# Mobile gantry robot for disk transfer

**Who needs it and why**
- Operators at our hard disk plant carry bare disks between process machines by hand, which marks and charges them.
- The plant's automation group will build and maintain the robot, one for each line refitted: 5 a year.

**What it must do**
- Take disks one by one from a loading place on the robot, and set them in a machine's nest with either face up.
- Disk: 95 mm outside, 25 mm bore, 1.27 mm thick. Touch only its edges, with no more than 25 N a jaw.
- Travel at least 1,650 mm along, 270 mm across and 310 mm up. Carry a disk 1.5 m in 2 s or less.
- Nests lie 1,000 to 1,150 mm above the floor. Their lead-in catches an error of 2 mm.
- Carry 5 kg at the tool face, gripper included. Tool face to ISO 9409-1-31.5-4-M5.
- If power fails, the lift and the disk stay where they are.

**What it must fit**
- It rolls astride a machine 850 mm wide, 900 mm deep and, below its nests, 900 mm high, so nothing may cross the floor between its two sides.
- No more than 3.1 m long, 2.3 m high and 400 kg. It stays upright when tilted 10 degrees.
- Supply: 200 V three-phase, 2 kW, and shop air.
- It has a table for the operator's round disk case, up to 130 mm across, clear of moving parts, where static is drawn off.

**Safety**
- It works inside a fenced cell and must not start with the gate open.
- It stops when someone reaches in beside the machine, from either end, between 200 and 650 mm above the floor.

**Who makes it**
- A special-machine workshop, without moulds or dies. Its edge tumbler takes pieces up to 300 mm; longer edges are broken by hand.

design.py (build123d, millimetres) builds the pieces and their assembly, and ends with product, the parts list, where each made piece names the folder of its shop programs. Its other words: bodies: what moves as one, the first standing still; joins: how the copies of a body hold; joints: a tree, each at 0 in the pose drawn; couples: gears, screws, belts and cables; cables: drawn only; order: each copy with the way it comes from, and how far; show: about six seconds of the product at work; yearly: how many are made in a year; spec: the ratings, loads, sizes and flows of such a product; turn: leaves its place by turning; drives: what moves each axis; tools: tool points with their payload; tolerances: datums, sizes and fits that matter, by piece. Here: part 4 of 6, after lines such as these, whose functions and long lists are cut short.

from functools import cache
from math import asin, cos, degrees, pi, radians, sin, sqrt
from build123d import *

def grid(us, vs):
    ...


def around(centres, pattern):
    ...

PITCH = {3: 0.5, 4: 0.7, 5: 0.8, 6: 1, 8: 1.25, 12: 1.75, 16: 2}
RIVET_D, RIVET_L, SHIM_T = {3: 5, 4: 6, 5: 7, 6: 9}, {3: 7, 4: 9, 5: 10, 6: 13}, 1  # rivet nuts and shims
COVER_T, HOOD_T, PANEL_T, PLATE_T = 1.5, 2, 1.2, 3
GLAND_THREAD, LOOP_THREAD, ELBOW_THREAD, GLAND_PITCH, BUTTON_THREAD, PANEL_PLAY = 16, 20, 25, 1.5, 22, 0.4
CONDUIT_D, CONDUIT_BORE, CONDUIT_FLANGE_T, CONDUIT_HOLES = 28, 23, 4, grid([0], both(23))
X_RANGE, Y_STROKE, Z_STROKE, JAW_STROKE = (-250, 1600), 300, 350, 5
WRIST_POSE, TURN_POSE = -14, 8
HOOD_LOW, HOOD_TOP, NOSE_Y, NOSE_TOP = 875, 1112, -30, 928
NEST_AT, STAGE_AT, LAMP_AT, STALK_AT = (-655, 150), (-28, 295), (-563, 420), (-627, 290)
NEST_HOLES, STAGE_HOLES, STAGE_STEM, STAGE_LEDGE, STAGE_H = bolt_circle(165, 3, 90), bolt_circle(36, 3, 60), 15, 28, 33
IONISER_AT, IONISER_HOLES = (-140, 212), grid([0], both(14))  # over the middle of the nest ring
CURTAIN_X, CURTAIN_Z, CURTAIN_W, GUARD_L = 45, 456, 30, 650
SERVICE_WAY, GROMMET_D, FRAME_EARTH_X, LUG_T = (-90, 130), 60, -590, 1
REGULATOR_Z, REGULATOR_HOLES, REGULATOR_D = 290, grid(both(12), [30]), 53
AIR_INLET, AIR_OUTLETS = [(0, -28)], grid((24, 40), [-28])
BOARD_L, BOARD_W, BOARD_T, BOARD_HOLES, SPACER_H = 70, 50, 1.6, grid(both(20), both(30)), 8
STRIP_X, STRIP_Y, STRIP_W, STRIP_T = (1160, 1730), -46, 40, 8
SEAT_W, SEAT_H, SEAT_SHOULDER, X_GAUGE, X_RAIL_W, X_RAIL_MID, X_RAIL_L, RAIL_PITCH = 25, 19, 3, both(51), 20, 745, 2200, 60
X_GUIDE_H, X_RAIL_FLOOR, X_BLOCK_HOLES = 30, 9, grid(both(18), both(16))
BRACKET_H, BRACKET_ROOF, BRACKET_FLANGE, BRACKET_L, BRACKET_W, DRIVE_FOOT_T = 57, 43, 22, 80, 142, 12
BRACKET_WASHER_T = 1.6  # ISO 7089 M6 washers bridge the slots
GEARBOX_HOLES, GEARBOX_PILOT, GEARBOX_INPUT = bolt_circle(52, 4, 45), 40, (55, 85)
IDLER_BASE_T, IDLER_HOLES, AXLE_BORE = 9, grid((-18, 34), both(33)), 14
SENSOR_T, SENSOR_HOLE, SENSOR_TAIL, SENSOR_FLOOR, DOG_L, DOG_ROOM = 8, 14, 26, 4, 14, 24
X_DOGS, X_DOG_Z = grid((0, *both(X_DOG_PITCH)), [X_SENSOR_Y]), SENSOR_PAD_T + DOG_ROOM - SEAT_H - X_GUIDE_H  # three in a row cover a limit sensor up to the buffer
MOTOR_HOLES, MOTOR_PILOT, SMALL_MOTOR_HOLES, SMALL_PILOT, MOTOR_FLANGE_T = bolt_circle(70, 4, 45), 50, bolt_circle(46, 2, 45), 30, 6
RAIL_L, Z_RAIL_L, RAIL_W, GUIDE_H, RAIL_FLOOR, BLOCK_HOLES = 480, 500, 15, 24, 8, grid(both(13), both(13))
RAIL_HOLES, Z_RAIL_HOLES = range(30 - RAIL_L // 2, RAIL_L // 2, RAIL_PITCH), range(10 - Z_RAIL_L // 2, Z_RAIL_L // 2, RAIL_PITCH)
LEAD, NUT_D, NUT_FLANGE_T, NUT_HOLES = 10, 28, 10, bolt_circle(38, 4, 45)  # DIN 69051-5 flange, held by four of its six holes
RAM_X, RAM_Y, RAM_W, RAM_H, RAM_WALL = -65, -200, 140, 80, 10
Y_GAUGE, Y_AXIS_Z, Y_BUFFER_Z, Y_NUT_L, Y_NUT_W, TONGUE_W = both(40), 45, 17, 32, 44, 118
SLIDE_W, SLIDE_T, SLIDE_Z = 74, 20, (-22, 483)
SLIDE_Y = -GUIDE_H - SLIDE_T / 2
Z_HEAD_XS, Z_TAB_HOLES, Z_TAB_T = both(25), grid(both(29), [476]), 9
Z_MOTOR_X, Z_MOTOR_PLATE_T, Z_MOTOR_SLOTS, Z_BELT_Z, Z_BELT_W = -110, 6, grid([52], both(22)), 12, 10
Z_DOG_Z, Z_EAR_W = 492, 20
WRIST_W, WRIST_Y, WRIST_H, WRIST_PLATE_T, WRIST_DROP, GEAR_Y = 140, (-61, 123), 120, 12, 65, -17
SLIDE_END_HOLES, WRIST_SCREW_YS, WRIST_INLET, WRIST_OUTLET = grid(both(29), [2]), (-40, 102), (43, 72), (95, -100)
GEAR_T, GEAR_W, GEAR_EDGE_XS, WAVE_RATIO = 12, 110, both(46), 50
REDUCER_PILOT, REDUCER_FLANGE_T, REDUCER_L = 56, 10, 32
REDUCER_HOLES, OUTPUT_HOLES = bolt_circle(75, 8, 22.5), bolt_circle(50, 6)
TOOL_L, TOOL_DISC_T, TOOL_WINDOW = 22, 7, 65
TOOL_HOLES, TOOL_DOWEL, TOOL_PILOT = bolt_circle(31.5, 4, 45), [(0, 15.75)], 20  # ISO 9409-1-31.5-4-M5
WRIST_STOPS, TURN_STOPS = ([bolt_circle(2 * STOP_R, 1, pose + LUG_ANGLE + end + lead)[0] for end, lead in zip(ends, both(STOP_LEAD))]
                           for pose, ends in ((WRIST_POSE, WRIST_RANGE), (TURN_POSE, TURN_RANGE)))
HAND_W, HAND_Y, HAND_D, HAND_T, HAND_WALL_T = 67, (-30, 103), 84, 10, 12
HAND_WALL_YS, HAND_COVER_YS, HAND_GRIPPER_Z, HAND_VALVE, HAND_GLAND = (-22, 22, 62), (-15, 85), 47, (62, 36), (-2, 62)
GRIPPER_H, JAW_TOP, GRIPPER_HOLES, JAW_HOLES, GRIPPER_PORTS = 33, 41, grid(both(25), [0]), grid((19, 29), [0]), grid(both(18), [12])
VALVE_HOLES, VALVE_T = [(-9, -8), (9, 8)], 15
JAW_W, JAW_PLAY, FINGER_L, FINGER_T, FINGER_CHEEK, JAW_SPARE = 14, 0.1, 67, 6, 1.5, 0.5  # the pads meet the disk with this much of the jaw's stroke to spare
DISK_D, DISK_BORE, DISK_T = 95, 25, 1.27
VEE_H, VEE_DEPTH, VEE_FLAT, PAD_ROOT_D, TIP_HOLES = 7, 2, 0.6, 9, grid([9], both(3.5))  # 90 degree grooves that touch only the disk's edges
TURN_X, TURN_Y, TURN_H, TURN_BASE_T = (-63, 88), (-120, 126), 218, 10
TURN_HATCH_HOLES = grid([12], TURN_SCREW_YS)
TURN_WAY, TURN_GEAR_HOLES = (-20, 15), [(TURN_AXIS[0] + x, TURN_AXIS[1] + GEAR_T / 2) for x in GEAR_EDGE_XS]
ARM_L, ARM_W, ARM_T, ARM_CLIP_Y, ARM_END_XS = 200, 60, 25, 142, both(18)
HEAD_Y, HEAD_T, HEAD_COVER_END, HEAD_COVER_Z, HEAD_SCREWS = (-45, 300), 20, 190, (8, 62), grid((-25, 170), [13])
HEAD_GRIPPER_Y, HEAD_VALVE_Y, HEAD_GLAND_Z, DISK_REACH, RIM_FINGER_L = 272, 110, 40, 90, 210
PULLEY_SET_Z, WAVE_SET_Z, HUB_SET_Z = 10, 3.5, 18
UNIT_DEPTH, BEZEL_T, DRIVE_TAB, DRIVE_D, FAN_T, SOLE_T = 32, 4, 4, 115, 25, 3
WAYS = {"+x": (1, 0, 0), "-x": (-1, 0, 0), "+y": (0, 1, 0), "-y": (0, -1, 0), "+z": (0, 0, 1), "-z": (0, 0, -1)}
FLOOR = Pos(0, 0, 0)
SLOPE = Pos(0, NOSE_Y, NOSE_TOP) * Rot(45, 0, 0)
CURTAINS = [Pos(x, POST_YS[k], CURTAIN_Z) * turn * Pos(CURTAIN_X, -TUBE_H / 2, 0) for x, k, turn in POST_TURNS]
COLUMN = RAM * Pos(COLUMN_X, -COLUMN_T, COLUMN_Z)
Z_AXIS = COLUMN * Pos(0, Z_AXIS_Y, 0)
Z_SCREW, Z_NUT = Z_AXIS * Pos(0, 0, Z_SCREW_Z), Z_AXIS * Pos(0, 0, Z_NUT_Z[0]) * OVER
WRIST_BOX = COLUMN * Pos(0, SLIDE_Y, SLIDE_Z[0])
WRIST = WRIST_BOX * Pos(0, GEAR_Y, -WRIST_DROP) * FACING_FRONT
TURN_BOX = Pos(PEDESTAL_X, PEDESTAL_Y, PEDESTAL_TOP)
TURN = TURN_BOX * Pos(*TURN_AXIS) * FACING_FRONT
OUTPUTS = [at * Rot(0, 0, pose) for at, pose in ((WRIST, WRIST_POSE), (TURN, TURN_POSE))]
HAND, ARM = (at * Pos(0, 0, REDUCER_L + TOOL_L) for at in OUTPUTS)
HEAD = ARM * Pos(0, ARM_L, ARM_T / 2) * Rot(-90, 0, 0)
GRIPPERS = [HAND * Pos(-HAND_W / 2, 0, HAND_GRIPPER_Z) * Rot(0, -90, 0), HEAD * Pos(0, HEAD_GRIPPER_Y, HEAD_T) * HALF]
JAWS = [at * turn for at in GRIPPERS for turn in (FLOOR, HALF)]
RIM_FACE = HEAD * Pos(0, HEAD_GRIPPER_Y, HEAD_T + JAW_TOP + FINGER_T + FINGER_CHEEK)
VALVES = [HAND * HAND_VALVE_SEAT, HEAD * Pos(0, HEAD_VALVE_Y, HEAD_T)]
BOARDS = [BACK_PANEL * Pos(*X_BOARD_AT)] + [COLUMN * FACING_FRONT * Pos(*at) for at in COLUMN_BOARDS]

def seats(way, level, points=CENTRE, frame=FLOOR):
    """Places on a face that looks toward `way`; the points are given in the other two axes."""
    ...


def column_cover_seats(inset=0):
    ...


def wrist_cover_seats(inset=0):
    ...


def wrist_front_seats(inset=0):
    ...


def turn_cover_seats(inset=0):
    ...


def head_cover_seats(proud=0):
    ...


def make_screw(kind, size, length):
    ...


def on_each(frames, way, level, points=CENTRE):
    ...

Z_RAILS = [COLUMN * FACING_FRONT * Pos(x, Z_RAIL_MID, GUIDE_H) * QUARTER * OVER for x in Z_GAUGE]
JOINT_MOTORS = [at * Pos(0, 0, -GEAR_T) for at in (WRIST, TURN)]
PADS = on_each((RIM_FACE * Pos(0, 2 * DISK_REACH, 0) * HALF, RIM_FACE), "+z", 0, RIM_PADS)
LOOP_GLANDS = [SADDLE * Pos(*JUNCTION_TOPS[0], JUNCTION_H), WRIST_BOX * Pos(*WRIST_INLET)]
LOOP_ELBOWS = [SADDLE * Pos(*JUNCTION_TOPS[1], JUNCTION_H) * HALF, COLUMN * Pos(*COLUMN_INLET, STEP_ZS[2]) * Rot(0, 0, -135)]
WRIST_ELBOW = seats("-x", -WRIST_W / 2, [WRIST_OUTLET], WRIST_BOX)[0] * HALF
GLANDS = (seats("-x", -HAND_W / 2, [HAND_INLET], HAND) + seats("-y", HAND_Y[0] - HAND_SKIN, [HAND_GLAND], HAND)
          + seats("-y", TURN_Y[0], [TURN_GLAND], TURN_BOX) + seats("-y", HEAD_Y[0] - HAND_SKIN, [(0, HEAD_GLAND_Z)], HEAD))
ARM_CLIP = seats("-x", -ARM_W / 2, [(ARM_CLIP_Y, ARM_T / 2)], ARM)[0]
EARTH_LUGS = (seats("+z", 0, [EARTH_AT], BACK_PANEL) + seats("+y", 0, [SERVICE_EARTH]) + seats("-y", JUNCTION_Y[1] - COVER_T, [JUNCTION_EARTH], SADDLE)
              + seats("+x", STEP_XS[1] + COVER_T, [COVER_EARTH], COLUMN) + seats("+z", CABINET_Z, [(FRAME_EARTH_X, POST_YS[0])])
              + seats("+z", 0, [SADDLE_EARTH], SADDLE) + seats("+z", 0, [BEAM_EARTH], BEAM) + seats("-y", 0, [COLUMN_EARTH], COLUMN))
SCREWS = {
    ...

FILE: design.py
    "column boards": (("Button", 3, 6), "ram", on_each(BOARDS[1:], "+z", SPACER_H + BOARD_T, BOARD_HOLES)),
    "column earth": (("Button", 4, 8), "ram", seats("+z", LUG_T, frame=EARTH_LUGS[7])),
    "earth stud 4": (("Button", 4, 8), "ram", seats("-z", -COVER_T, frame=EARTH_LUGS[3])),
    "column cover right": (("Button", 3, 6), "ram", [COLUMN * at for at in column_cover_seats()[:2]]),
    "column cover left": (("Button", 3, 6), "ram", [COLUMN * at for at in column_cover_seats()[2:]]),
    "Z motor pulley": (("Set", 4, 5), "Z rotor", seats("-y", -11, [(Z_MOTOR_X, Z_BELT_Z + PULLEY_SET_Z)], Z_AXIS)),
    "Z screw pulley": (("Set", 4, 5), "Z screw", seats("-y", -9, [(0, Z_BELT_Z + PULLEY_SET_Z)], Z_AXIS)),
    "Z rails": (("Cap", 4, 16), "lift", on_each(Z_RAILS, "+z", RAIL_FLOOR, grid(Z_RAIL_HOLES, [0]))),
    "Z nut bracket": (("Cap", 6, 20), "lift", seats("-y", SLIDE_Y - SLIDE_T / 2 - Z_TAB_T, Z_TAB_HOLES, COLUMN)),
    "Z nut": (("Cap", 5, 20), "lift", seats("+z", NUT_FLANGE_T, NUT_HOLES, Z_NUT)),
    "wrist plate": (("Cap", 6, 16), "lift", seats("-z", 6.5 - WRIST_PLATE_T, SLIDE_END_HOLES, WRIST_BOX)),
    "wrist gear plate": (("Cap", 5, 16), "lift", seats("+z", -5.5, grid(GEAR_EDGE_XS, [GEAR_Y + GEAR_T / 2]), WRIST_BOX)),
    "wrist motor": (("Cap", 4, 12), "lift", seats("-z", -MOTOR_FLANGE_T, SMALL_MOTOR_HOLES, JOINT_MOTORS[0])),
    "wrist wave generator": (("Set", 4, 5), "wrist rotor", seats("-y", -8, [(0, WAVE_SET_Z)], WRIST)),
    "wrist reducer": (("Cap", 4, 20), "lift", seats("+z", REDUCER_FLANGE_T, REDUCER_HOLES, WRIST)),
    "wrist stops": (("Cap", 6, 20), "lift", seats("-z", 6.5 - GEAR_T, WRIST_STOPS, WRIST)),
    "wrist front": (("Button", 3, 6), "lift", [WRIST_BOX * at for at in wrist_front_seats()]),
    "wrist cover right": (("Button", 3, 6), "lift", [WRIST_BOX * at for at in wrist_cover_seats()[:2]]),
    "wrist cover left": (("Button", 3, 6), "lift", [WRIST_BOX * at for at in wrist_cover_seats()[2:]]),
    "wrist flange": (("Cap", 4, 16), "hand", seats("+z", REDUCER_L + TOOL_DISC_T, OUTPUT_HOLES, OUTPUTS[0])),
    "hand": (("Cap", 5, 20), "hand", seats("+z", HAND_T, TOOL_HOLES, HAND)),
    "hand wall": (("Cap", 4, 12), "hand", seats("-z", 4.5, grid([(HAND_WALL_T - HAND_W) / 2], HAND_WALL_YS), HAND)),
    "hand gripper": (("Cap", 5, 20), "hand", seats("-z", -HAND_WALL_T, GRIPPER_HOLES, GRIPPERS[0])),
    "hand valve": (("Cap", 3, 20), "hand", seats("+z", VALVE_T, VALVE_HOLES, VALVES[0])),
    "hand cover": (("Button", 3, 6), "hand", seats("+x", HAND_W / 2 + COVER_T, grid(HAND_COVER_YS, [HAND_T / 2]), HAND)),
    **{f"finger {k}": (("Cap", 4, 12), f"jaw {k}", seats("+z", JAW_TOP + FINGER_T, JAW_HOLES, at)) for k, at in enumerate(JAWS, 1)},
    **{f"pads {k}": (("Button", 3, 12), f"jaw {k}", seats("+z", JAW_TOP + FINGER_L + VEE_H, TIP_HOLES, JAWS[k - 1])) for k in (1, 2)},
    **{f"pads {k}": (("Button", 3, 12), f"jaw {k}", on_each(pair, "+z", VEE_H)) for k, pair in ((3, PADS[:2]), (4, PADS[2:]))},
    "turn gear plate": (("Cap", 5, 20), "frame", seats("-z", 0, TURN_GEAR_HOLES, TURN_BOX)),
    "turn motor": (("Cap", 4, 12), "frame", seats("-z", -MOTOR_FLANGE_T, SMALL_MOTOR_HOLES, JOINT_MOTORS[1])),
    "turn wave generator": (("Set", 4, 5), "turn rotor", seats("-y", -8, [(0, WAVE_SET_Z)], TURN)),
    "turn reducer": (("Cap", 4, 20), "frame", seats("+z", REDUCER_FLANGE_T, REDUCER_HOLES, TURN)),
    "turn stops": (("Cap", 6, 20), "frame", seats("-z", 6.5 - GEAR_T, TURN_STOPS, TURN)),
    "turn cover right": (("Button", 3, 6), "frame", [TURN_BOX * at for at in turn_cover_seats()[:2]]),
    "turn cover left": (("Button", 3, 6), "frame", [TURN_BOX * at for at in turn_cover_seats()[2:]]),
    "turn hatch": (("Button", 3, 8), "frame", seats("+z", TURN_H, around([(TURN_X[0], 0)], TURN_HATCH_HOLES), TURN_BOX)),
    "turn flange": (("Cap", 4, 16), "arm", seats("+z", REDUCER_L + TOOL_DISC_T, OUTPUT_HOLES, OUTPUTS[1])),
    "arm": (("Cap", 5, 20), "arm", seats("+z", HAND_T, TOOL_HOLES, ARM)),
    "cable clip": (("Cap", 3, 8), "arm", seats("+z", 3, frame=ARM_CLIP)),
    "head bar": (("Cap", 6, 20), "arm", seats("+z", HEAD_T / 2, grid(ARM_END_XS, [0]), HEAD)),
    "head gripper": (("Cap", 5, 30), "arm", seats("-z", -HEAD_T, GRIPPER_HOLES, GRIPPERS[1])),
    "head valve": (("Cap", 3, 20), "arm", seats("+z", VALVE_T, VALVE_HOLES, VALVES[1])),
    "head cover right": (("Button", 3, 6), "arm", [HEAD * at for at in head_cover_seats(COVER_T)[:2]]),
    "head cover left": (("Button", 3, 6), "arm", [HEAD * at for at in head_cover_seats(COVER_T)[2:]]),
}

# The joints whose screws go into rivet nuts: the thin-walled copy, and how far its face lies below the heads
RIVETED = {
    "hood right": ("Leg top rail-1", HOOD_T), "hood left": ("Leg top rail-1", HOOD_T + SHIM_T),
    "side hood": ("Frame top rail-1", COVER_T), "console cheek": ("Frame top rail-1", HOOD_T), "side panel head": ("Frame top rail-1", PANEL_T + SHIM_T),
    "side panel foot": ("Frame sill-1", PANEL_T), "console lip": ("Top tie-1", HOOD_T), "cabinet lip": ("Top tie-1", HOOD_T),
    "cabinet floor": ("Front tie-1", HOOD_T), "frame earth": ("Front tie-1", LUG_T), "service panel": ("Service post-1", PLATE_T), "regulator": ("Service post-1", 3),
    **{f"curtain {k}": (f"Portal post-{k}", CURTAIN_W + COVER_T) for k in range(1, 5)},
    "DIN rails": ("Cabinet-1", 1), "drives": ("Cabinet-1", DRIVE_TAB), "fan": ("Cabinet-1", FAN_T), "X board": ("Cabinet-1", SPACER_H + BOARD_T),
    "side hood lip": ("Deck-1", COVER_T), "bezels": ("Console panel-1", BEZEL_T), "turn hatch": ("Turn cheek-1", COVER_T),
    "drive bracket": ("Beam tube-1", BRACKET_FLANGE + BRACKET_WASHER_T), "idler base": ("Beam tube-1", IDLER_BASE_T), "beam strip": ("Beam tube-1", STRIP_T), "beam earth": ("Beam tube-1", LUG_T),
    "riser elbow": ("Leg riser-1", CONDUIT_FLANGE_T), "junction elbow": ("Junction box-1", CONDUIT_FLANGE_T),
}
RIVET_NUTS = {size: [(name, at * Pos(0, 0, -grip)) for name, (_, grip) in RIVETED.items() if SCREWS[name][0][1] == size for at in SCREWS[name][2]] for size in RIVET_D}


def rivet_nuts_of(joint):
    return [f"Rivet nut M{size}-{k}" for size, nuts in RIVET_NUTS.items() for k, (name, _) in enumerate(nuts, 1) if name == joint]


def placed(shape, places):
    return [at * shape for at in places]


def screw_copies(*kind):
    return placed(make_screw(*kind), [at for other, _, places in SCREWS.values() if other == kind for at in places])


def screw_name(kind):
    shakes = kind[0] == "Set" or kind[:2] == ("Button", 3)
    return "{} screw M{}x{}".format(*kind) + ", thread lock" * shakes


def screws_of(joint):
    kind = SCREWS[joint][0]
    owners = [name for name, (other, _, places) in SCREWS.items() if other == kind for _ in places]
    return [f"{screw_name(kind)}-{k}" for k, name in enumerate(owners, 1) if name == joint]


# Materials, finishes and bought units

STEEL, SHEET, GALVANISED, STAINLESS, SHAFT_STEEL = "mild steel S235", "steel DC01", "galvanised steel DX51D", "stainless steel 304", "steel C45"
ALU, ALU_SHEET, ACETAL = "aluminium 6061-T6", "aluminium 5052-H32", "acetal (POM)"
BLACK, BLUE, SLATE, CREAM = "#17191a paint", "#41608f paint", "#2b3546 paint", "#cfd0b2 paint"
BRIGHT, ZINC, CHROMATE, GROUND, BLACKENED = "aluminium", "zinc steel", "zinc steel", "steel", "blackened steel"
DARK, GREY, PALE = "black plastic", "grey plastic", "#dfe2d2 plastic"
CASTER = "low heavy-duty swivel caster, nylon wheel 60 x 40, 80 high, 400 kg"
X_SERVO = "AC servo motor 200 V 400 W, 1.27 N m, 3000 rpm, 17-bit absolute encoder"
Y_SERVO = "AC servo motor 200 V 200 W, 0.64 N m, 3000 rpm, 17-bit absolute encoder"
Z_SERVO = Y_SERVO + ", brake 1.27 N m"
JOINT_SERVO = "AC servo motor 200 V 100 W, 0.32 N m, 3000 rpm, battery-less multi-turn absolute encoder, brake 0.32 N m"
GEARBOX_UNIT = "right-angle planetary gearbox size 60, 8:1, 6 arcmin"
REDUCER = "strain wave reducer size 17, 50:1, with cross roller bearing"
Y_SCREW_UNIT, Z_SCREW_UNIT = (f"ball screw 15 x 10 with nut, {stroke} stroke" for stroke in (Y_STROKE, Z_STROKE))
THRUST_BEARING = "angular contact bearing 7001, 12 x 28 x 8"
GRIPPER = "parallel air gripper, twin 16 bore cylinder, jaws linked by rack and pinion, two jaw switches 24 V"
FOOT = "levelling foot M16 x 150, pad 52 with a bonded rubber sole"
SCREW_STANDARDS = {"Cap": "ISO4762", "Button": "ISO7380", "Set": "ISO4026"}


def point(frame, *at):
    return [round(v, 3) for v in (frame * Pos(*at or (0, 0, 0))).position]


def heading(frame, way="+z"):
    return [round(v, 6) for v in (frame * Pos(*WAYS[way])).position - frame.position]


def male(d, pitch, start, end):
    return [{"male": True, "d": d, "pitch": pitch, "from": [0, 0, start], "to": [0, 0, end]}]


def female(d, places, depth, pitch=None):
    return [{"male": False, "d": d, "pitch": pitch or PITCH[d], "from": point(at), "to": point(at, 0, 0, -depth)} for at in places]


def made(material, finish, **more):
    return {"material": material, "finish": finish, **more}


def bought(name, finish, grams, threads=None, **more):
    return {"bought": name, "finish": finish, "grams": grams, **({"threads": threads} if threads else {}), **more}


PANEL_THREAD = male(BUTTON_THREAD, 1, 0, -12)
PIECES = {
    "Portal post": made(STEEL, BLACK),
    "Frame sill": made(STEEL, BLACK),
    "Leg sill": made(STEEL, BLACK),
    "Frame top rail": made(STEEL, BLACK),
    "Leg top rail": made(STEEL, BLACK),
    "Service post": made(STEEL, BLACK),
    "End post": made(STEEL, BLACK),
    "End rail": made(STEEL, BLACK),
    "End sill": made(STEEL, BLACK),
    "Sill cap": made(STEEL, BLACK),
    "Front tie": made(STEEL, BLACK),
    "Rear tie": made(STEEL, BLACK),
    "Top tie": made(STEEL, BLACK),
    "Riser bearer": made(STEEL, BLACK),
    "Pedestal bearer": made(STEEL, BLACK),

    "Deck pillar": made(STEEL, BLACK),
    "Caster pad": made(STEEL, BLACK),
    "Foot pad": made(STEEL, BLACK),
    "Frame pad": made(STEEL, BLACK),
    "Rivet nut M3": bought("flush knurled rivet nut M3", ZINC, 0.6, female(3, seats("-z", -RIVET_L[3]), 4), material=STEEL),
    "Rivet nut M4": bought("flush knurled rivet nut M4", ZINC, 1, female(4, seats("-z", -RIVET_L[4]), 5), material=STEEL),
    "Rivet nut M5": bought("flush knurled rivet nut M5", ZINC, 1.4, female(5, seats("-z", -RIVET_L[5]), 6), material=STEEL),
    "Rivet nut M6": bought("flush knurled rivet nut M6", ZINC, 3.3, female(6, seats("-z", -RIVET_L[6]), 7), material=STEEL),
    "Shim": {"bought": "ISO7089 M5"},
    "Caster plate": bought(CASTER, ZINC, 190),
    "Caster fork": bought(CASTER, ZINC, 245),
    "Caster wheel": bought(CASTER, DARK, 144),
    "Levelling foot": bought(FOOT, "brass", 440, male(16, 2, 34, 180), material=STEEL),
    "Foot sole": bought(FOOT, "black rubber", 8, material="rubber NBR"),
    "Foot nut": {"bought": "ISO4032 M16"},
    "Riser flange": made(STEEL, BLUE),
    "Main riser": made(STEEL, BLUE),
    "Leg riser": made(STEEL, BLUE),
    "Leg cap": made(STEEL, BLUE),
    "Gusset": made(STEEL, BLUE),
    "Pedestal": made(STEEL, BLUE),
    "Hood cheek": made(SHEET, BLUE),
    "Hood nose": made(SHEET, BLUE),
    "Hood top": made(SHEET, BLUE),
    "Hood tail": made(SHEET, BLUE),
    "Side hood": made(SHEET, BLUE),
    "Console cheek": made(SHEET, BLUE),
    "Console panel": made(SHEET, SLATE),
    "Deck": made(SHEET, SLATE),
    "Nest ring": made(ACETAL, DARK),
    "Disk stage": made(ACETAL, DARK),
    "Ioniser stalk": made(STEEL, ZINC),
    "Ioniser": bought("ioniser bar 24 V 5 W", PALE, 420, female(4, seats("+x", 0, IONISER_HOLES), 8)),
    "Side panel": made(STAINLESS, "stainless steel"),
    "Light curtain": bought("safety light curtain stick 24 V, 560 field, sender or receiver", BRIGHT, 650),
    "Frame guard": made(SHEET, CHROMATE),
    "Leg guard": made(SHEET, CHROMATE),
    "Touch screen": bought("wide touch screen 4.6 inch 24 V 6 W", DARK, 450),
    "Keypad": bought("panel keypad 20 keys 24 V", PALE, 220),
    "Push button": bought("lit push button 22 mm 24 V", "#d9c98f plastic", 20, PANEL_THREAD),
    "Stop button": bought("emergency stop button 22 mm, two break contacts 24 V", "#c0281e plastic", 60, PANEL_THREAD),
    "Contact block": bought("clip-on holder with contact blocks for a 22 mm button, 24 V", GREY, 35),
    "Signal lamp": bought("LED signal lamp 24 V 1 W", "white plastic", 90, PANEL_THREAD),
    "Service panel": made(SHEET, SLATE),
    "Isolator": bought("main switch 3 pole 250 V 20 A", DARK, 140, PANEL_THREAD),
    "Host socket": bought("round socket 16 pole for the host handshake", DARK, 60, PANEL_THREAD),
    "Guard socket": bought("round socket 12 pole for the gate switch and stop buttons of the cell", DARK, 60, PANEL_THREAD),
    "Panel nut": bought("panel nut M22 x 1", DARK, 4, female(BUTTON_THREAD, seats("+z", 6), 6, 1)),
    "Filter regulator": bought("air filter regulator 0.02 to 0.2 MPa, set to 0.1, with pressure switch 24 V and venting shut-off", GREY, 260, female(5, seats("+x", REGULATOR_D, AIR_INLET) + seats("+y", 20, AIR_OUTLETS), 6)),
    "Cabinet": made(GALVANISED, "#55584f paint"),
    "DIN rail": bought("DIN rail 35 x 7.5, 320 long", ZINC, 105),
    "Breaker": bought("circuit breaker 3 pole 250 V 15 A", DARK, 330),
    "Noise filter": bought("mains filter 3 phase 250 V 15 A", ZINC, 600),
    "Contactor": bought("contactor 3 pole 18 A with mirror contact, coil 24 V 2 W", DARK, 360),
    "Safety relay": bought("configurable safety relay category 4, 24 V 4 W, 20 safe inputs, 4 safe outputs", "#b79a2c plastic", 240),
    "Control breaker": bought("circuit breaker 2 pole 250 V 3 A", DARK, 220),
    "Power supply": bought("power supply 200 V to 24 V 120 W", GREY, 620),
    "PLC": bought("PLC 24 V 15 W with 5-axis positioning module, 32 inputs, 32 outputs", DARK, 900),
    "Mains block": bought("shrouded terminal block 250 V 30 A, 3 live ways and 3 earth ways", GREY, 110),
    "Terminal block": bought("24 V distribution block, 12 two-pole ways, each output with a 2 A fuse", GREY, 260),
    "Servo drive": bought("AC servo drive 200 V, 2.8 A, 9 A peak", DARK, 900),
    "Fan": bought("fan 80 x 25, 24 V 2 W", DARK, 85),
    "Grommet": bought("grommet for a 60 hole", "black rubber", 10, material="rubber"),
    "Mains gland": {"bought": "GLAND M16"},
    "Mains gland nut": bought("gland nut M16 x 1.5", GREY, 3, female(GLAND_THREAD, seats("+z", 5), 5, GLAND_PITCH)),
    "Mains plug": bought("locking mains plug, 3 poles and earth, 250 V 20 A", DARK, 110),
    "Earth lug": bought("earth ring terminal M4", "brass", 2),
    "Earth nut": {"bought": "ISO4032 M4"},
    "Sensor board": made("FR4", "green plastic"),
    "Board spacer": bought("hexagon spacer M3 x 8, male and female", "brass", 2, male(3, 0.5, 0, -6) + female(3, seats("+z", SPACER_H), 6)),
    "Beam tube": made(STEEL, CREAM),
    "Beam pad": made(STEEL, CREAM, folder="frame_pad"),
    "Rail seat": made(STEEL, CREAM),
    "Sensor pad": made(STEEL, CREAM),
    "Beam strip": made(STEEL, CREAM),
    "Drive end": made(STEEL, CREAM),
    "Idler end": made(STEEL, CREAM),
    "Cover post": made(STEEL, CREAM),
    "Stop post": made(STEEL, CREAM),
    "Beam cover": made(SHEET, CREAM),
    "Drive cover cheek": made(SHEET, CREAM),
    "Drive cover top": made(SHEET, CREAM),
    "X rail": bought(f"profile rail size 20, {X_RAIL_L} long", GROUND, 4840),
    "X block": bought("guide block size 20 with wipers, light preload", GROUND, 300, female(5, seats("+z", X_GUIDE_H, X_BLOCK_HOLES), 7)),
    "X buffer": bought("cellular urethane buffer 25 x 32, stud M6", DARK, 18, male(6, 1, 0, -7.5)),
    "Limit sensor": bought("flat inductive sensor 24 V PNP, 4 range", DARK, 12),
    "Sensor grommet": bought("grommet for a 9 hole", "black rubber", 1, material="rubber"),
    "Beam grommet": bought("grommet for a 32 hole", "black rubber", 3, material="rubber"),
    "Trunk grommet": bought("grommet for a 44 hole", "black rubber", 5, material="rubber"),
    "Deck grommet": bought("grommet for a 9 hole in 2 sheet", "black rubber", 0.5, material="rubber"),
    "Rail grommet": bought("grommet for a 22 hole in a 3 wall", "black rubber", 1.5, material="rubber"),
    "Panel grommet": bought("grommet for a 22 hole in 1.2 sheet", "black rubber", 1.2, material="rubber"),
    "Drive bracket": made(ALU, BRIGHT),
    "Bracket washer": {"bought": "ISO7089 M6"},
    "Drive foot": made(ALU, BRIGHT),
    "Hub bearing inner": {"bought": "BEARING 6805"},
    "Hub bearing outer": {"bought": "BEARING 6805"},
    "Gearbox housing": bought(GEARBOX_UNIT, BRIGHT, 1350, female(5, seats("-z", 0, GEARBOX_HOLES) + seats("+x", GEARBOX_INPUT[0], around([(0, GEARBOX_INPUT[1])], MOTOR_HOLES)), 12)),
    "Gearbox output": bought(GEARBOX_UNIT, GROUND, 180),
    "Gearbox input": bought(GEARBOX_UNIT, GROUND, 170, female(4, seats("-y", -12, [(0, HUB_SET_Z)]), 5)),
    "X motor": bought(X_SERVO, DARK, 1220),
    "X motor shaft": bought(X_SERVO, GROUND, 175),
    "X pulley": bought("toothed pulley 5M, 32 teeth, 25 wide, two bearing hubs 25 k5, bore 14 with keyway", GROUND, 420, female(4, seats("+x", 23), 13.7)),
    "X belt": bought("toothed belt 5M, 25 wide, urethane with steel cord", "black rubber", 500),
    "Idler base": made(STEEL, BLACKENED),
    "Idler axle": made(STEEL, BLACKENED),
    "Idler bearing inner": {"bought": "BEARING 6002"},
    "Idler bearing outer": {"bought": "BEARING 6002"},
    "Idler": made(ALU, BRIGHT),
    "Idler washer": bought("large washer M6, 18 x 1.6", ZINC, 3),
    "Carriage plate": made(ALU, BRIGHT),
    "Belt clamp": made(ALU, BRIGHT, threads=female(5, seats("-z", X_DOG_Z, X_DOGS), 9)),
    "Clamp plate": made(STEEL, ZINC),
    "Sensor dog": made(SHAFT_STEEL, BLACKENED, threads=male(5, PITCH[5], -1.6, -7)),
    "Saddle": made(ALU, CREAM),
    "Dowel": {"bought": "ISO2338 5x12"},
    "Junction box": made(SHEET, CREAM),
    "Conduit elbow": bought("flanged swept elbow for a 28 conduit", DARK, 55),
    "Loop gland": bought("metal cable gland M20 x 1.5 with bend guard", BRIGHT, 60, male(LOOP_THREAD, GLAND_PITCH, 0, -9)),
    "Loop gland nut": bought("gland nut M20 x 1.5", BRIGHT, 6, female(LOOP_THREAD, seats("+z", 5), 5, GLAND_PITCH)),
    "Loop elbow": bought("elbow cable gland M25 x 1.5", DARK, 35, male(ELBOW_THREAD, GLAND_PITCH, 0, -9)),
    "Loop elbow nut": bought("gland nut M25 x 1.5", GREY, 4, female(ELBOW_THREAD, seats("+z", 5), 5, GLAND_PITCH)),
    "Wrist elbow": bought("elbow cable gland M16 x 1.5", DARK, 15, male(GLAND_THREAD, GLAND_PITCH, 0, -9)),
    "Gland": {"bought": "GLAND M16"},
    "Gland nut": bought("gland nut M16 x 1.5", GREY, 3, female(GLAND_THREAD, seats("+z", 5), 5, GLAND_PITCH)),
    "Block": bought("guide block size 15 with wipers, light preload", GROUND, 150, female(4, seats("+z", GUIDE_H, BLOCK_HOLES), 7)),
    "Rail": bought("profile rail size 15, 480 long", GROUND, 580),
    "Z rail": bought(f"profile rail size 15, {Z_RAIL_L} long", GROUND, 605),
    "Ram": made(ALU, CREAM),
    "Ram lid": made(ALU_SHEET, CREAM),
    "Y nut bracket": made(ALU, BRIGHT, threads=female(5, seats("+x", RAM_W / 2 - RAM_WALL - DOG_ROOM, [(Y_NUT_L / 2, Y_AXIS_Z)]), 9)),
    "Y bearing housing": made(ALU, BRIGHT),
    "Y motor plate": made(ALU, BRIGHT),
    "Y ball screw": bought(Y_SCREW_UNIT, GROUND, 600, male(12, 1, -15, -28)),
    "Y ball nut": bought(Y_SCREW_UNIT, GROUND, 200),
    "Coupling": bought("disc coupling 32 x 35 with clamp hubs, bores 10 and 14", BRIGHT, 65),
    "Y motor": bought(Y_SERVO, DARK, 780),
    "Y motor shaft": bought(Y_SERVO, GROUND, 170),
    "Thrust bearing inner": bought(THRUST_BEARING, GROUND, 8),
    "Thrust bearing outer": bought(THRUST_BEARING, GROUND, 15),
    "End bearing inner": {"bought": "BEARING 6000"},
    "End bearing outer": {"bought": "BEARING 6000"},
    "Wave washer": bought("wave washer for a 26 bearing seat, 2.5 free, 1 fitted", BLACKENED, 0.6),
    "Bearing cap": made(STEEL, ZINC),
    "Lock nut": bought("bearing lock nut M12 x 1, self-locking", BLACKENED, 14, female(12, seats("+z", 0), 12, 1)),
    "Buffer": bought("urethane buffer 12 x 25, stud M5", DARK, 6, male(5, PITCH[5], 0, -7.5)),
    "Column plate": made(ALU, BRIGHT),
    "Column front": made(ALU_SHEET, CREAM),
    "Column side": made(ALU_SHEET, CREAM),
    "Column floor": made(ALU_SHEET, CREAM),
    "Z foot": made(ALU, BRIGHT),
    "Z head": made(ALU, BRIGHT),
    "Z motor plate": made(STEEL, BLACKENED),
    "Z slide": made(ALU, BRIGHT, threads=female(5, seats("+y", SLIDE_T / 2, [(0, Z_DOG_Z)]), 9)),
    "Z nut bracket": made(ALU, BRIGHT),
    "Z ball screw": bought(Z_SCREW_UNIT, GROUND, 670, male(12, 1, -15, -28)),
    "Z ball nut": bought(Z_SCREW_UNIT, GROUND, 200),
    "Z motor": bought(Z_SERVO, DARK, 1200),
    "Z motor shaft": bought(Z_SERVO, GROUND, 170),
    "Z motor pulley": bought("toothed pulley 5M, 20 teeth, 10 wide, bore 14", BRIGHT, 28, female(4, seats("-y", -12.5, [(0, PULLEY_SET_Z)]), 5.5)),
    "Z screw pulley": bought("toothed pulley 5M, 20 teeth, 10 wide, no flanges, bore 10", BRIGHT, 29, female(4, seats("-y", -12.5, [(0, PULLEY_SET_Z)]), 7.5)),
    "Z belt": bought("toothed belt 320-5M, 10 wide", "black rubber", 12),
    "Wrist plate": made(ALU, BRIGHT),
    "Wrist gear plate": made(ALU, BRIGHT),
    "Wrist cover": made(ALU_SHEET, CREAM),
    "Wrist front": made(ALU_SHEET, CREAM),
    "Joint motor": bought(JOINT_SERVO, DARK, 675),
    "Joint motor shaft": bought(JOINT_SERVO, GROUND, 55),
    "Circular spline": bought(REDUCER, GROUND, 380),
    "Flexspline": bought(REDUCER, GROUND, 270, female(4, seats("+z", REDUCER_L, OUTPUT_HOLES), 11)),
    "Wave generator": bought(REDUCER, GROUND, 60, female(4, seats("-y", -9, [(0, WAVE_SET_Z)]), 5)),
    "Tool flange": made(ALU, BRIGHT),
    "Stop pin": made(SHAFT_STEEL, BLACKENED),
    "Stop ring": bought("urethane buffer ring 8 x 14 x 8", "black rubber", 1, material="rubber"),
    "Hand plate": made(ALU, BRIGHT),
    "Hand wall": made(ALU, BRIGHT),
    "Hand cover": made(ALU_SHEET, CREAM),
    "Gripper body": bought(GRIPPER, BRIGHT, 270, female(5, seats("-z", 0, GRIPPER_HOLES), 12) + female(5, seats("+y", 25, GRIPPER_PORTS), 6)),
    "Gripper jaw": bought(GRIPPER, GROUND, 45, female(4, seats("+z", JAW_TOP, JAW_HOLES), 8)),
    "Air fitting": bought("push-in fitting M5 for 4 tube", DARK, 4, male(5, PITCH[5], 0, -4)),
    "Gripper valve": bought("5/2 double solenoid valve 24 V 0.5 W with push-in ports", GREY, 70),
    "Bore finger": made(ALU, BRIGHT),
    "Bore tip": made(ACETAL, DARK),
    "Turn base": made(STEEL, BLUE),
    "Turn gear plate": made(ALU, BRIGHT),
    "Turn cover": made(SHEET, CREAM),
    "Turn cheek": made(SHEET, CREAM),
    "Turn arm": made(ALU, CREAM),
    "Cable clip": bought("screw-on cable clip for 7 cable", DARK, 2),
    "Head bar": made(ALU, CREAM),
    "Head cover": made(ALU_SHEET, CREAM),
    "Rim finger": made(ALU, BRIGHT),
    "Rim pad": made(ACETAL, DARK),
    **{screw_name(kind): {"bought": f"{SCREW_STANDARDS[kind[0]]} M{kind[1]}x{kind[2]}"} for kind, _, _ in SCREWS.values()},
}
for piece_name, piece in PIECES.items():
    if "bought" not in piece:
        piece.setdefault("folder", piece_name.lower().replace(" ", "_"))


# Bodies and joins


def each(*pieces, k=1):
    return [f"{piece}-{k}" for piece in pieces]


def some(piece, *numbers):
    return [f"{piece}-{k}" for k in numbers]


def spindle(k):
    return some("Thrust bearing inner", 2 * k - 1, 2 * k) + each("End bearing inner", "Lock nut", k=k)


def tool_side(k):
    return each("Flexspline", "Tool flange", "Gripper body", "Gripper valve", k=k) + some("Air fitting", 2 * k - 1, 2 * k) + each("Gland", "Gland nut", k=2 * k) + some("Dowel", 4 + k)


BODIES = {
    "frame": each("Beam tube"),
    "carriage": each("Carriage plate", "Belt clamp", "Clamp plate", "Saddle", "Junction box", "Loop gland", "Loop gland nut", "Loop elbow", "Loop elbow nut", "Y nut bracket", "Y ball nut")
    + some("X block", 1, 2, 3, 4) + some("Block", 1, 2, 3, 4) + some("Sensor dog", 1, 2, 3, 4) + some("Dowel", 1, 2) + some("Earth lug", 3, 6) + ["Earth nut-3", "Conduit elbow-2"]
    + rivet_nuts_of("junction elbow"),
    "ram": each("Ram", "Ram lid", "Y bearing housing", "Y motor plate", "Y motor", "Column plate", "Column front", "Column side", "Column floor", "Z foot", "Z head", "Z motor plate", "Z motor", "Z belt")
    + some("Rail", 1, 2) + some("Block", 5, 6, 7, 8) + some("Limit sensor", *range(4, 10)) + some("Thrust bearing outer", 1, 2, 3, 4) + some("End bearing outer", 1, 2)
    + some("Bearing cap", 1, 2) + some("Buffer", 1, 2, 3, 4) + some("Dowel", 3, 4, 7, 8, 9, 10) + some("Wave washer", 1, 2) + some("Sensor board", 2, 3) + some("Board spacer", *range(5, 13))
    + each("Loop elbow", "Loop elbow nut", k=2) + some("Earth lug", 4, 8) + ["Earth nut-4"],
    "lift": each("Z slide", "Z nut bracket", "Z ball nut", "Wrist plate", "Wrist gear plate", "Wrist cover", "Wrist front", "Joint motor", "Circular spline", "Wrist elbow", "Gland nut")
    + some("Z rail", 1, 2) + some("Stop pin", 1, 2) + some("Stop ring", 1, 2) + ["Sensor dog-5", "Loop gland-2"],
    "hand": each("Hand plate", "Hand wall", "Hand cover", "Gland") + tool_side(1),
    "arm": each("Turn arm", "Cable clip", "Head bar", "Head cover") + tool_side(2),
    **{f"jaw {k}": each("Gripper jaw", "Bore finger", "Bore tip", k=k) for k in (1, 2)},
    **{f"jaw {k + 2}": [f"Gripper jaw-{k + 2}", f"Rim finger-{k}"] + some("Rim pad", 2 * k - 1, 2 * k) for k in (1, 2)},
    "X pulley": each("X pulley", "Gearbox output") + some("Hub bearing inner", 1, 2),
    "X rotor": each("X motor shaft", "Gearbox input"),
    "idler": each("Idler") + some("Idler bearing outer", 1, 2),
    "Y screw": each("Y ball screw", "Coupling", "Y motor shaft") + spindle(1),
    "Z screw": each("Z ball screw", "Z screw pulley") + spindle(2),
    "Z rotor": each("Z motor shaft", "Z motor pulley"),
    "wrist rotor": each("Joint motor shaft", "Wave generator"),
    "turn rotor": each("Joint motor shaft", "Wave generator", k=2),
    **{f"fork {k}": some("Caster fork", k) for k in range(1, 7)},
    **{f"wheel {k}": some("Caster wheel", k) for k in range(1, 7)},
}
for screwed_joint, (_, carrier, _) in SCREWS.items():
    BODIES[carrier] += screws_of(screwed_joint)

# Weldments, all MAG or TIG fillet and butt seams: the first copy, then (copies, what they are welded to, the side they come from)
WELDMENTS = {
    "main frame": ["End rail-1", (each("Service post", "End post"), ["End rail-1"], "+z"), (["End rail-2"], each("Service post", "End post"), "+z"), (["End sill-1"], ["End rail-1"], "-z"),
                  (["Sill cap-1"], ["End sill-1"], "-y"), (["Sill cap-2"], ["End sill-1"], "+y"), (some("Caster pad", 5, 6) + some("Foot pad", 5, 6), ["End sill-1"], "-z"),
                  (each("Front tie", "Rear tie"), ["End rail-1"], "+x"), (["Top tie-1"], ["Service post-1"], "+x"), (each("Riser bearer", "Pedestal bearer"), ["End rail-2"], "+x"),
                  (["Portal post-1"], each("Front tie", "Top tie"), "+x"), (["Portal post-2"], ["Rear tie-1"], "+x"), (["Frame sill-1"], some("Portal post", 1, 2), "-z"),
                  (["Frame top rail-1"], some("Portal post", 1, 2) + each("Riser bearer", "Pedestal bearer"), "+z"), (some("Caster pad", 1, 2) + some("Foot pad", 1, 2), ["Frame sill-1"], "-z"),
                  (some("Deck pillar", 1, 2, 3), ["End rail-2"], "+z"), (some("Deck pillar", 4, 7, 8) + ["Frame pad-3"], ["Pedestal bearer-1"], "+z"),
                  (some("Deck pillar", 5, 6) + ["Frame pad-1"], ["Riser bearer-1"], "+z")],
    "leg": ["Leg sill-1", (some("Portal post", 3, 4), ["Leg sill-1"], "+z"), (["Leg top rail-1"], some("Portal post", 3, 4), "+z"),
            (some("Caster pad", 3, 4) + some("Foot pad", 3, 4), ["Leg sill-1"], "-z"), (["Frame pad-2"], ["Leg top rail-1"], "+z")],
    "main riser": ["Riser flange-1", (["Main riser-1"], ["Riser flange-1"], "+z"), (["Riser flange-4"], ["Main riser-1"], "+z")],
    "leg riser": ["Riser flange-2", (["Leg riser-1"], ["Riser flange-2"], "+z"), (["Leg cap-1"], ["Leg riser-1"], "+z"), (["Gusset-1"], each("Leg riser", "Leg cap"), "-x")],
    "pedestal": ["Riser flange-3", (["Pedestal-1"], ["Riser flange-3"], "+z"), (["Turn base-1"], ["Pedestal-1"], "+z")],
    "hood": ["Hood cheek-1", (each("Hood nose", "Hood top", "Hood tail"), ["Hood cheek-1"], "+x"), (["Hood cheek-2"], each("Hood nose", "Hood top", "Hood tail"), "+x")],
    "console": ["Console panel-1", (["Console cheek-1"], ["Console panel-1"], "-x"), (["Console cheek-2"], ["Console panel-1"], "+x")],
    "beam": ["Beam tube-1", (some("Beam pad", 1, 2, 3), ["Beam tube-1"], "-z"), (some("Rail seat", 1, 2) + some("Sensor pad", 1, 2, 3) + ["Stop post-1"], ["Beam tube-1"], "+z"),
             (["Drive end-1"], ["Beam tube-1"], "-x"), (["Idler end-1"], ["Beam tube-1"], "+x"),
             (some("Cover post", 1, 2, 3, 7), ["Beam tube-1"], "-y"), (some("Cover post", 4, 5, 6, 8), ["Beam tube-1"], "+y")],
    "idler post": ["Idler base-1", (["Idler axle-1"], ["Idler base-1"], "+z")],
    "drive cover": ["Drive cover top-1", (["Drive cover cheek-1"], ["Drive cover top-1"], "-y"), (["Drive cover cheek-2"], ["Drive cover top-1"], "+y")],
    "column cover": ["Column front-1", (["Column side-1"], ["Column front-1"], "+y"), (["Column floor-1"], each("Column front", "Column side"), "+y")],
}
DIN_ROWS = [each("Breaker", "Noise filter", "Contactor", "Safety relay", "Control breaker", "Power supply") + ["Contactor-2"], each("Mains block", "PLC", "Terminal block")]


def joined(copies, other, how):
    return [[copy, other, how] for copy in copies]


JOINS = [
    *([copy, other, "weld"] for _, *seams in WELDMENTS.values() for copies, others, _ in seams for copy in copies for other in others),
    *([nut, wall, "crimp"] for name, (wall, _) in RIVETED.items() for nut in rivet_nuts_of(name)),
    *joined(DIN_ROWS[0], "DIN rail-1", "snap"), *joined(DIN_ROWS[1], "DIN rail-2", "snap"),
    *joined(some("Idler bearing outer", 1, 2), "Idler-1", "press"),
    # Dowels are m6 in H7, the screws' journals and the pulley's hubs k5; all are drawn at their nominal sizes
    *joined(some("Dowel", 1, 2), "Carriage plate-1", "press"), *joined(some("Dowel", 3, 4, 9, 10), "Ram-1", "press"), *joined(some("Dowel", 11, 12), "Drive bracket-1", "press"),
    ["Dowel-5", "Tool flange-1", "press"], ["Dowel-6", "Tool flange-2", "press"], *joined(some("Dowel", 7, 8), "Z foot-1", "press"),
    ["End bearing inner-1", "Y ball screw-1", "press"], ["End bearing inner-2", "Z ball screw-1", "press"], *joined(some("Hub bearing inner", 1, 2), "X pulley-1", "press"),
    *joined(each("Y ball screw", "Y motor shaft"), "Coupling-1", "clamp"),
    *([f"Contact block-{k}", button, "clamp"] for k, button in enumerate(some("Push button", *range(1, 8)) + ["Stop button-1"], 1)),
]


# Order of assembly


def put(copies, way=None, travel=150, frame=FLOOR):
    return {"put": [copies] if isinstance(copies, str) else copies, **({"from": heading(frame, way), "travel": travel} if way else {})}


def led(copies, *path):
    return {**put(copies), "path": [list(move) for move in path]}


def screw(*joints):
    return [put(screws_of(joint), "+z", SCREWS[joint][0][2] + 12, SCREWS[joint][2][0]) for joint in joints]


def rivet(*joints):
    return [put(rivet_nuts_of(joint), "+z", 20, SCREWS[joint][2][0]) for joint in joints]


def group(name, steps, way, travel=150, frame=FLOOR):
    return [{"group": name, "steps": steps}, put("@" + name, way, travel, frame)]


def welding(name):
    first, *seams = WELDMENTS[name]
    return [put(first)] + [put(copies, way) for copies, _, way in seams]


def running_gear(numbers, joint):
    steps = [put(each("Caster plate", "Caster fork", "Caster wheel", k=k), "-z") for k in numbers] + [put(screws_of(joint), "-z")]
    for k in numbers:
        steps += group(f"foot {k}", [put(each("Levelling foot", "Foot sole", k=k)), put(f"Foot nut-{k}", "+z")], "-z")
    return steps


def curtain(k, guard):
    return [*rivet(f"curtain {k}"), put(f"Light curtain-{k}", "-y", 60, CURTAINS[k - 1]), put(guard, "-y", 60, CURTAINS[k - 1]), *screw(f"curtain {k}")]


def fitting(outer, nut, seat):
    return [put(outer, "+z", 30, seat), put(nut, "-z", 15, seat)]


def earth_stud(k):
    return [*screw(f"earth stud {k}"), *(put(copy, "+z", 20, EARTH_LUGS[k - 1]) for copy in each("Earth lug", "Earth nut", k=k))]


def gland(k):
    return fitting(f"Gland-{k}", f"Gland nut-{k}", GLANDS[k - 1])


def bearing(kind, k, way, travel=40):
    return put(each(f"{kind} bearing inner", f"{kind} bearing outer", k=k), way, travel)


def screw_set(axis, k, journal):
    """The end bearing is pressed on by its inner ring at the bench, with the screw's other end on the anvil."""
    return [put(each(f"{axis} ball screw", f"{axis} ball nut")), bearing("End", k, journal)]


def wave_drive(name, k):
    return [put(f"{name.capitalize()} gear plate-1"), put(each("Joint motor", "Joint motor shaft", k=k), "+y"), *screw(f"{name} motor"),
            put(f"Wave generator-{k}", "-y"), *screw(f"{name} wave generator"), put(each("Circular spline", "Flexspline", k=k), "-y"), *screw(f"{name} reducer"),
            put(some("Stop pin", 2 * k - 1, 2 * k), "-y"), *screw(f"{name} stops"), put(some("Stop ring", 2 * k - 1, 2 * k), "-y", 20)]


def gripper(k, finger, pads):
    pair, frame = (2 * k - 1, 2 * k), GRIPPERS[k - 1]
    return group(f"gripper {k}", [put([f"Gripper body-{k}", f"Gripper jaw-{pair[0]}"]), put(f"Gripper jaw-{pair[1]}", "-x", 60, frame),
                                  put(some("Air fitting", *pair), "+y", 20, frame), put(some(finger, 1, 2), "+z", 30, frame), *screw(*(f"finger {jaw}" for jaw in pair)),
                                  put(pads, "+z", 20, frame), *screw(*(f"pads {jaw}" for jaw in pair))], "+z", 60, frame)


MAIN_FRAME_STEPS = [
    *welding("main frame"),
    *rivet("side hood", "console cheek", "console lip", "side panel foot", "side panel head", "cabinet floor", "cabinet lip", "frame earth", "service panel", "regulator"),
    put("Earth lug-5", "+z", 30), *screw("frame earth"),
    put("Side panel-1", "+x"), put(some("Shim", 4, 5, 6), "+x"), *screw("side panel foot", "side panel head"), put(some("Panel grommet", 1, 2) + ["Rail grommet-1"], "-x", 20),
    *running_gear((1, 2, 5, 6), "frame casters"),
    put("Filter regulator-1", "-y"), *screw("regulator"), put(some("Air fitting", 5, 6), "+y", 20), put("Air fitting-7", "+x", 20),
    *group("service panel", [put("Service panel-1"), put(each("Isolator", "Host socket"), "-y"), put(some("Panel nut", 10, 11), "+y", 45),
                             *earth_stud(2)], "-y"), *screw("service panel"),
    put("Cabinet-1", "-y", 200), *screw("cabinet floor", "cabinet lip"), *rivet("DIN rails", "drives", "fan", "X board"), *earth_stud(1),
    put(some("Grommet", 1, 2), "-y"), put("Grommet-3", "+x", 30), put("Mains gland-1", "+y", 30), put("Mains gland nut-1", "-y"),
    put("Guard socket-1", "+y", 45), put("Panel nut-12", "-y"),
    put(some("DIN rail", 1, 2) + some("Servo drive", 1, 2, 3, 4, 5) + ["Fan-1"] + some("Board spacer", 1, 2, 3, 4), "-y", 200), *screw("DIN rails", "drives", "fan"),
    put("Sensor board-1", "-y", 200), *screw("X board"), put(DIN_ROWS[0] + DIN_ROWS[1], "-y", 200),
    *curtain(1, "Frame guard-1"), *curtain(2, "Frame guard-2"),
    *group("deck", [put("Deck-1"), *rivet("side hood lip"), put(each("Nest ring", "Signal lamp", "Deck grommet"), "+z"), put("Panel nut-9", "-z"),
                    *screw("nest")], "+z", 200), *screw("deck"),
    put("Ioniser stalk-1", "+z"), *screw("stalk"), put("Ioniser-1", "-x"), *screw("ioniser"),
    *group("main riser", welding("main riser"), "+z"), *screw("main riser"),
    *group("pedestal", [*welding("pedestal"), *group("turn drive", wave_drive("turn", 2), "+z"), *screw("turn gear plate")], "+z"), *screw("pedestal"),
    *group("side hood", [put("Side hood-1"), put("Disk stage-1", "+z"), *screw("stage")], "+z"), *screw("side hood", "side hood lip"),
    *group("console", [*welding("console"), *rivet("bezels"), put(some("Push button", *range(1, 8)) + each("Stop button", "Touch screen", "Keypad"), "+z", 60, SLOPE),
                       put(some("Panel nut", *range(1, 9)), "-z", 40, SLOPE), put(some("Contact block", *range(1, 9)), "-z", 22, SLOPE),
                       *screw("bezels")], "-y", 300), *screw("console cheek", "console lip"),
]
LEG_STEPS = [
    *welding("leg"), *running_gear((3, 4), "leg casters"), *curtain(3, "Leg guard-1"), *curtain(4, "Leg guard-2"),
    *rivet("hood right", "hood left"), *group("hood", welding("hood"), "+z"), put(some("Shim", 1, 2, 3), "-z", 70), *screw("hood right", "hood left"),
    *group("leg riser", welding("leg riser"), "+z", 200), *screw("leg riser"), *rivet("riser elbow"), put("Conduit elbow-1", "+y"), *screw("riser elbow"),
]
BEAM_STEPS = [
    *welding("beam"), *rivet("drive bracket", "idler base", "beam strip", "beam earth"), put(some("Trunk grommet", 1, 2) + ["Beam strip-1"], "-z", 40), *screw("beam strip"),
    put("Earth lug-7", "+z", 30), *screw("beam earth"),
    put(some("X rail", 1, 2) + some("Limit sensor", 1, 2, 3) + some("Sensor grommet", 1, 2, 3) + ["Beam grommet-1"], "+z"), *screw("X rails", "X sensors"),
    led(some("X block", 3, 4), (-565, 0, 0), (0, 0, 100)), led(some("X block", 1, 2), (-390, 0, 0), (0, 0, 100)),
    *group("idler", [*welding("idler post"),
                     *group("idler wheel", [put("Idler-1"), bearing("Idler", 2, "-z"), bearing("Idler", 1, "-z")], "+z"), put("Idler washer-1", "+z"), *screw("idler")], "+z"), *screw("idler base"),
    put(some("X buffer", 1, 2), "+x", 20), put(some("X buffer", 3, 4), "-x", 20),
    *group("X drive", [put("Drive bracket-1"), put(each("Gearbox housing", "Gearbox output", "Gearbox input"), "+z"), *screw("gearbox"),
                       *group("X pulley", [put("X pulley-1"), bearing("Hub", 1, "-z"), bearing("Hub", 2, "+z")], "-z"), *screw("X pulley"),
                       put(some("Dowel", 11, 12), "-z"), put("Drive foot-1", "-z"), *screw("drive foot"),
                       put(each("X motor", "X motor shaft"), "+x"), *screw("X motor", "X hub")], "+z"),
    put(some("Bracket washer", 1, 2, 3, 4), "+z", 20), *screw("belt tension", "drive bracket"),
    *group("carriage", [put("Belt clamp-1"), put(some("Sensor dog", 1, 2, 3), "-z"), put("Clamp plate-1", "-y"), *screw("clamp plate"), put("Carriage plate-1", "+z"), *screw("belt clamp"),
                        put(some("Dowel", 1, 2), "+z")], "+z"), *screw("X blocks"),
    # The belt is cut from the roll. To fit or change it, the clamp is unscrewed from above, the carriage is rolled aside, and the clamp is lifted over the rails
    {**put("X belt-1"), "in_place": "threaded"},
    put("Beam cover-1", "-y"), put("Beam cover-2", "+y"), *group("drive cover", welding("drive cover"), "+z", 300), *screw("front covers", "rear covers"),
]
RAM_STEPS = [
    *group("saddle", [put("Saddle-1"), put(some("Block", 1, 2, 3, 4) + ["Earth lug-6"], "+z"), *screw("Y blocks", "saddle earth")], "+z"), *screw("saddle"),
    *group("ram", [put("Ram-1"), put(some("Rail", 1, 2), "-z"), *screw("Y rails"), put(some("Limit sensor", 4, 5, 6), "+z"), *screw("Y sensors"),
                   put(some("Dowel", 3, 4), "-y"), put(some("Dowel", 9, 10), "+y")], "+y", 400),
    *group("Y nut bracket", [put("Y nut bracket-1"), put("Sensor dog-4", "+x")], "+z"), *screw("Y nut bracket"),
    *group("Y housing", [put("Y bearing housing-1"), bearing("Thrust", 2, "-y"), bearing("Thrust", 1, "-y"), put("Bearing cap-1", "-y"), *screw("Y cap"), put("Buffer-2", "-y"),
                         put("Y motor plate-1", "+y"), *screw("Y housing")], "+y"), *screw("Y motor plate"),
    *group("Y screw", screw_set("Y", 1, "-y"), "-y", 480), *screw("Y nut"), put("Lock nut-1", "+y"), put("Coupling-1", "+y"),
    put(each("Y motor", "Y motor shaft"), "+y"), *screw("Y motor"),
]
COLUMN_STEPS = [
    # Grease keeps the wave washer in its seat, which later slides over the Y screw's end bearing
    put("Column plate-1"), put("Wave washer-1", "+y"), put("Buffer-1", "+y"),
    put(some("Block", 5, 6, 7, 8) + some("Limit sensor", 7, 8, 9) + some("Board spacer", *range(5, 13)) + ["Earth lug-8"], "-y"), *screw("Z blocks", "Z sensors", "column earth"),
    put(some("Sensor board", 2, 3), "-y"), *screw("column boards"),
    *group("Z slide", [put("Z slide-1"), put(some("Z rail", 1, 2) + ["Sensor dog-5"], "+y"), *screw("Z rails"), put("Z nut bracket-1", "-y"), *screw("Z nut bracket")], "+z", 550),
    *group("Z screw", screw_set("Z", 2, "+z"), "-z", 550), *screw("Z nut"),
    *group("Z foot", [put("Z foot-1"), bearing("Thrust", 3, "-z"), bearing("Thrust", 4, "-z"), put("Bearing cap-2", "-z"), *screw("Z cap"), put("Buffer-3", "+z")], "-z"), *screw("Z foot"),
    put(some("Dowel", 7, 8), "+y", 30),
    put("Wave washer-2", "+z"), *group("Z head", [put("Z head-1"), put("Buffer-4", "-z")], "+z"), *screw("Z head"),
    put("Lock nut-2", "-z"),
]
HEAD_STEPS = [
    *group("column", COLUMN_STEPS, "-y"), *screw("column"),
    *group("Z drive", [put("Z motor plate-1"), put(each("Z motor", "Z motor shaft"), "+z"), *screw("Z motor"), put("Z motor pulley-1", "-z"), *screw("Z motor pulley")], "-y"),
    # The slack belt is hung on the motor's pulley, the flangeless one slides up into it, and the motor plate is drawn back and tightened
    {**put("Z belt-1"), "in_place": "wound"}, put("Z screw pulley-1", "-z"), *screw("Z screw pulley", "Z motor plate"), put("Ram lid-1", "+z"), *screw("ram lid"),
    *group("column cover", [*welding("column cover"), *fitting("Loop elbow-2", "Loop elbow nut-2", LOOP_ELBOWS[1]), *earth_stud(4)], "-y"), *screw("column cover right", "column cover left"),
    *group("junction box", [put("Junction box-1"), *fitting("Loop gland-1", "Loop gland nut-1", LOOP_GLANDS[0]), *fitting("Loop elbow-1", "Loop elbow nut-1", LOOP_ELBOWS[0]),
                            *earth_stud(3), *rivet("junction elbow"), put("Conduit elbow-2", "+y"), *screw("junction elbow")], "+z"), *screw("junction box"),
    *group("wrist", [*wave_drive("wrist", 1), put("Wrist plate-1", "+z"), *screw("wrist gear plate"), put("Loop gland-2", "+z")], "-z"), *screw("wrist plate"),
    *group("wrist cover", [put("Wrist cover-1"), *fitting("Wrist elbow-1", "Gland nut-1", WRIST_ELBOW)], "-z"), *screw("wrist cover right", "wrist cover left"),
    put("Tool flange-1", "-y"), *screw("wrist flange"), put("Wrist front-1", "-y"), *screw("wrist front"), put("Dowel-5", "-y"),
    *group("hand", [put("Hand wall-1"), put("Gland-1", "+z", 30, GLANDS[0]), *gripper(1, "Bore finger", some("Bore tip", 1, 2)), *screw("hand gripper"),
                    put("Gripper valve-1", "+x", 60, HAND), *screw("hand valve"), put("Hand plate-1", "+y"), *screw("hand wall")], "-y"), *screw("hand"),
    *group("hand cover", [put("Hand cover-1"), *gland(2)], "+x", 100, HAND), *screw("hand cover"),
]
TURN_STEPS = [
    *group("turn cover", [put("Turn cover-1"), *gland(3)], "+z", 250), *screw("turn cover right"),
    *group("turn hatch", [put("Turn cheek-1"), *rivet("turn hatch")], "-x"), *screw("turn cover left", "turn hatch"),
    put("Tool flange-2", "-y"), *screw("turn flange"), put("Dowel-6", "-y"),
    *group("arm", [put("Turn arm-1"), put("Cable clip-1", "+z", 30, ARM_CLIP), *screw("cable clip"), put("Head bar-1", "+z", 60, HEAD), *screw("head bar"),
                   *gripper(2, "Rim finger", some("Rim pad", 1, 2, 3, 4)), *screw("head gripper"), put("Gripper valve-2", "+z", 60, HEAD), *screw("head valve"),
                   *group("head cover", [put("Head cover-1"), *gland(4)], "+z", 80, HEAD), *screw("head cover right", "head cover left")], "-y"), *screw("arm"),
]
ORDER = [*MAIN_FRAME_STEPS, *group("beam", [*BEAM_STEPS, *group("leg", LEG_STEPS, "-z"), *screw("beam on leg")], "+z"), *screw("beam on frame"), *RAM_STEPS, *HEAD_STEPS, *TURN_STEPS,
         put("Mains plug-1", "+z")]


# Joints


def joint(name, kind, on, moves, frame, way="+z", travel=None, **more):
    return {"name": name, "type": kind, "on": on, "moves": moves, "at": point(frame), "axis": heading(frame, way), **({"range": list(travel)} if travel else {}), **more}


def rotor(name, on, frame):
    return joint(name, "hinge", on, name, frame)


def geared(follows, drive, ratio, between):
    return {"follows": follows, "drive": drive, "ratio": ratio, "between": between, "unit": True}


def hand_at(disk, tilt):
    """The axes that bring the finger tips to a disk's centre, the fingers tilted down from -x."""
    move = disk.position - (WRIST * Rot(0, 0, tilt) * Pos(-HAND_REACH, 0, REDUCER_L + TOOL_L + HAND_GRIPPER_Z)).position
    return {"X": round(move.X, 1), "Y": round(-move.Y, 1), "Z": round(move.Z, 1), "wrist": tilt - WRIST_POSE}


def at_stage(above=0):
    return hand_at(Pos(*STAGE_AT, HOOD_TOP + STAGE_LEDGE + DISK_T / 2 + above), 90)


def at_head(face, back=0):
    """The hand before the outer (1) or inner (-1) face of a disk in the turn-over head."""
    disk = RIM_FACE * Pos(0, DISK_REACH, VEE_H / 2 + face * back)
    return hand_at(TURN * Rot(0, 0, HANDOVER_TURN) * TURN.inverse() * disk, HANDOVER_TURN + TURN_POSE + 180 - 90 * face)


HAND_REACH, HANDOVER_TURN, PARKED_TURN, PASSING_TURN = HAND_W / 2 + JAW_TOP + FINGER_L + VEE_H / 2, -108, 60, -150
JAW_JOINTS = ("hand grip", "hand grip mate", "head grip", "head grip mate")
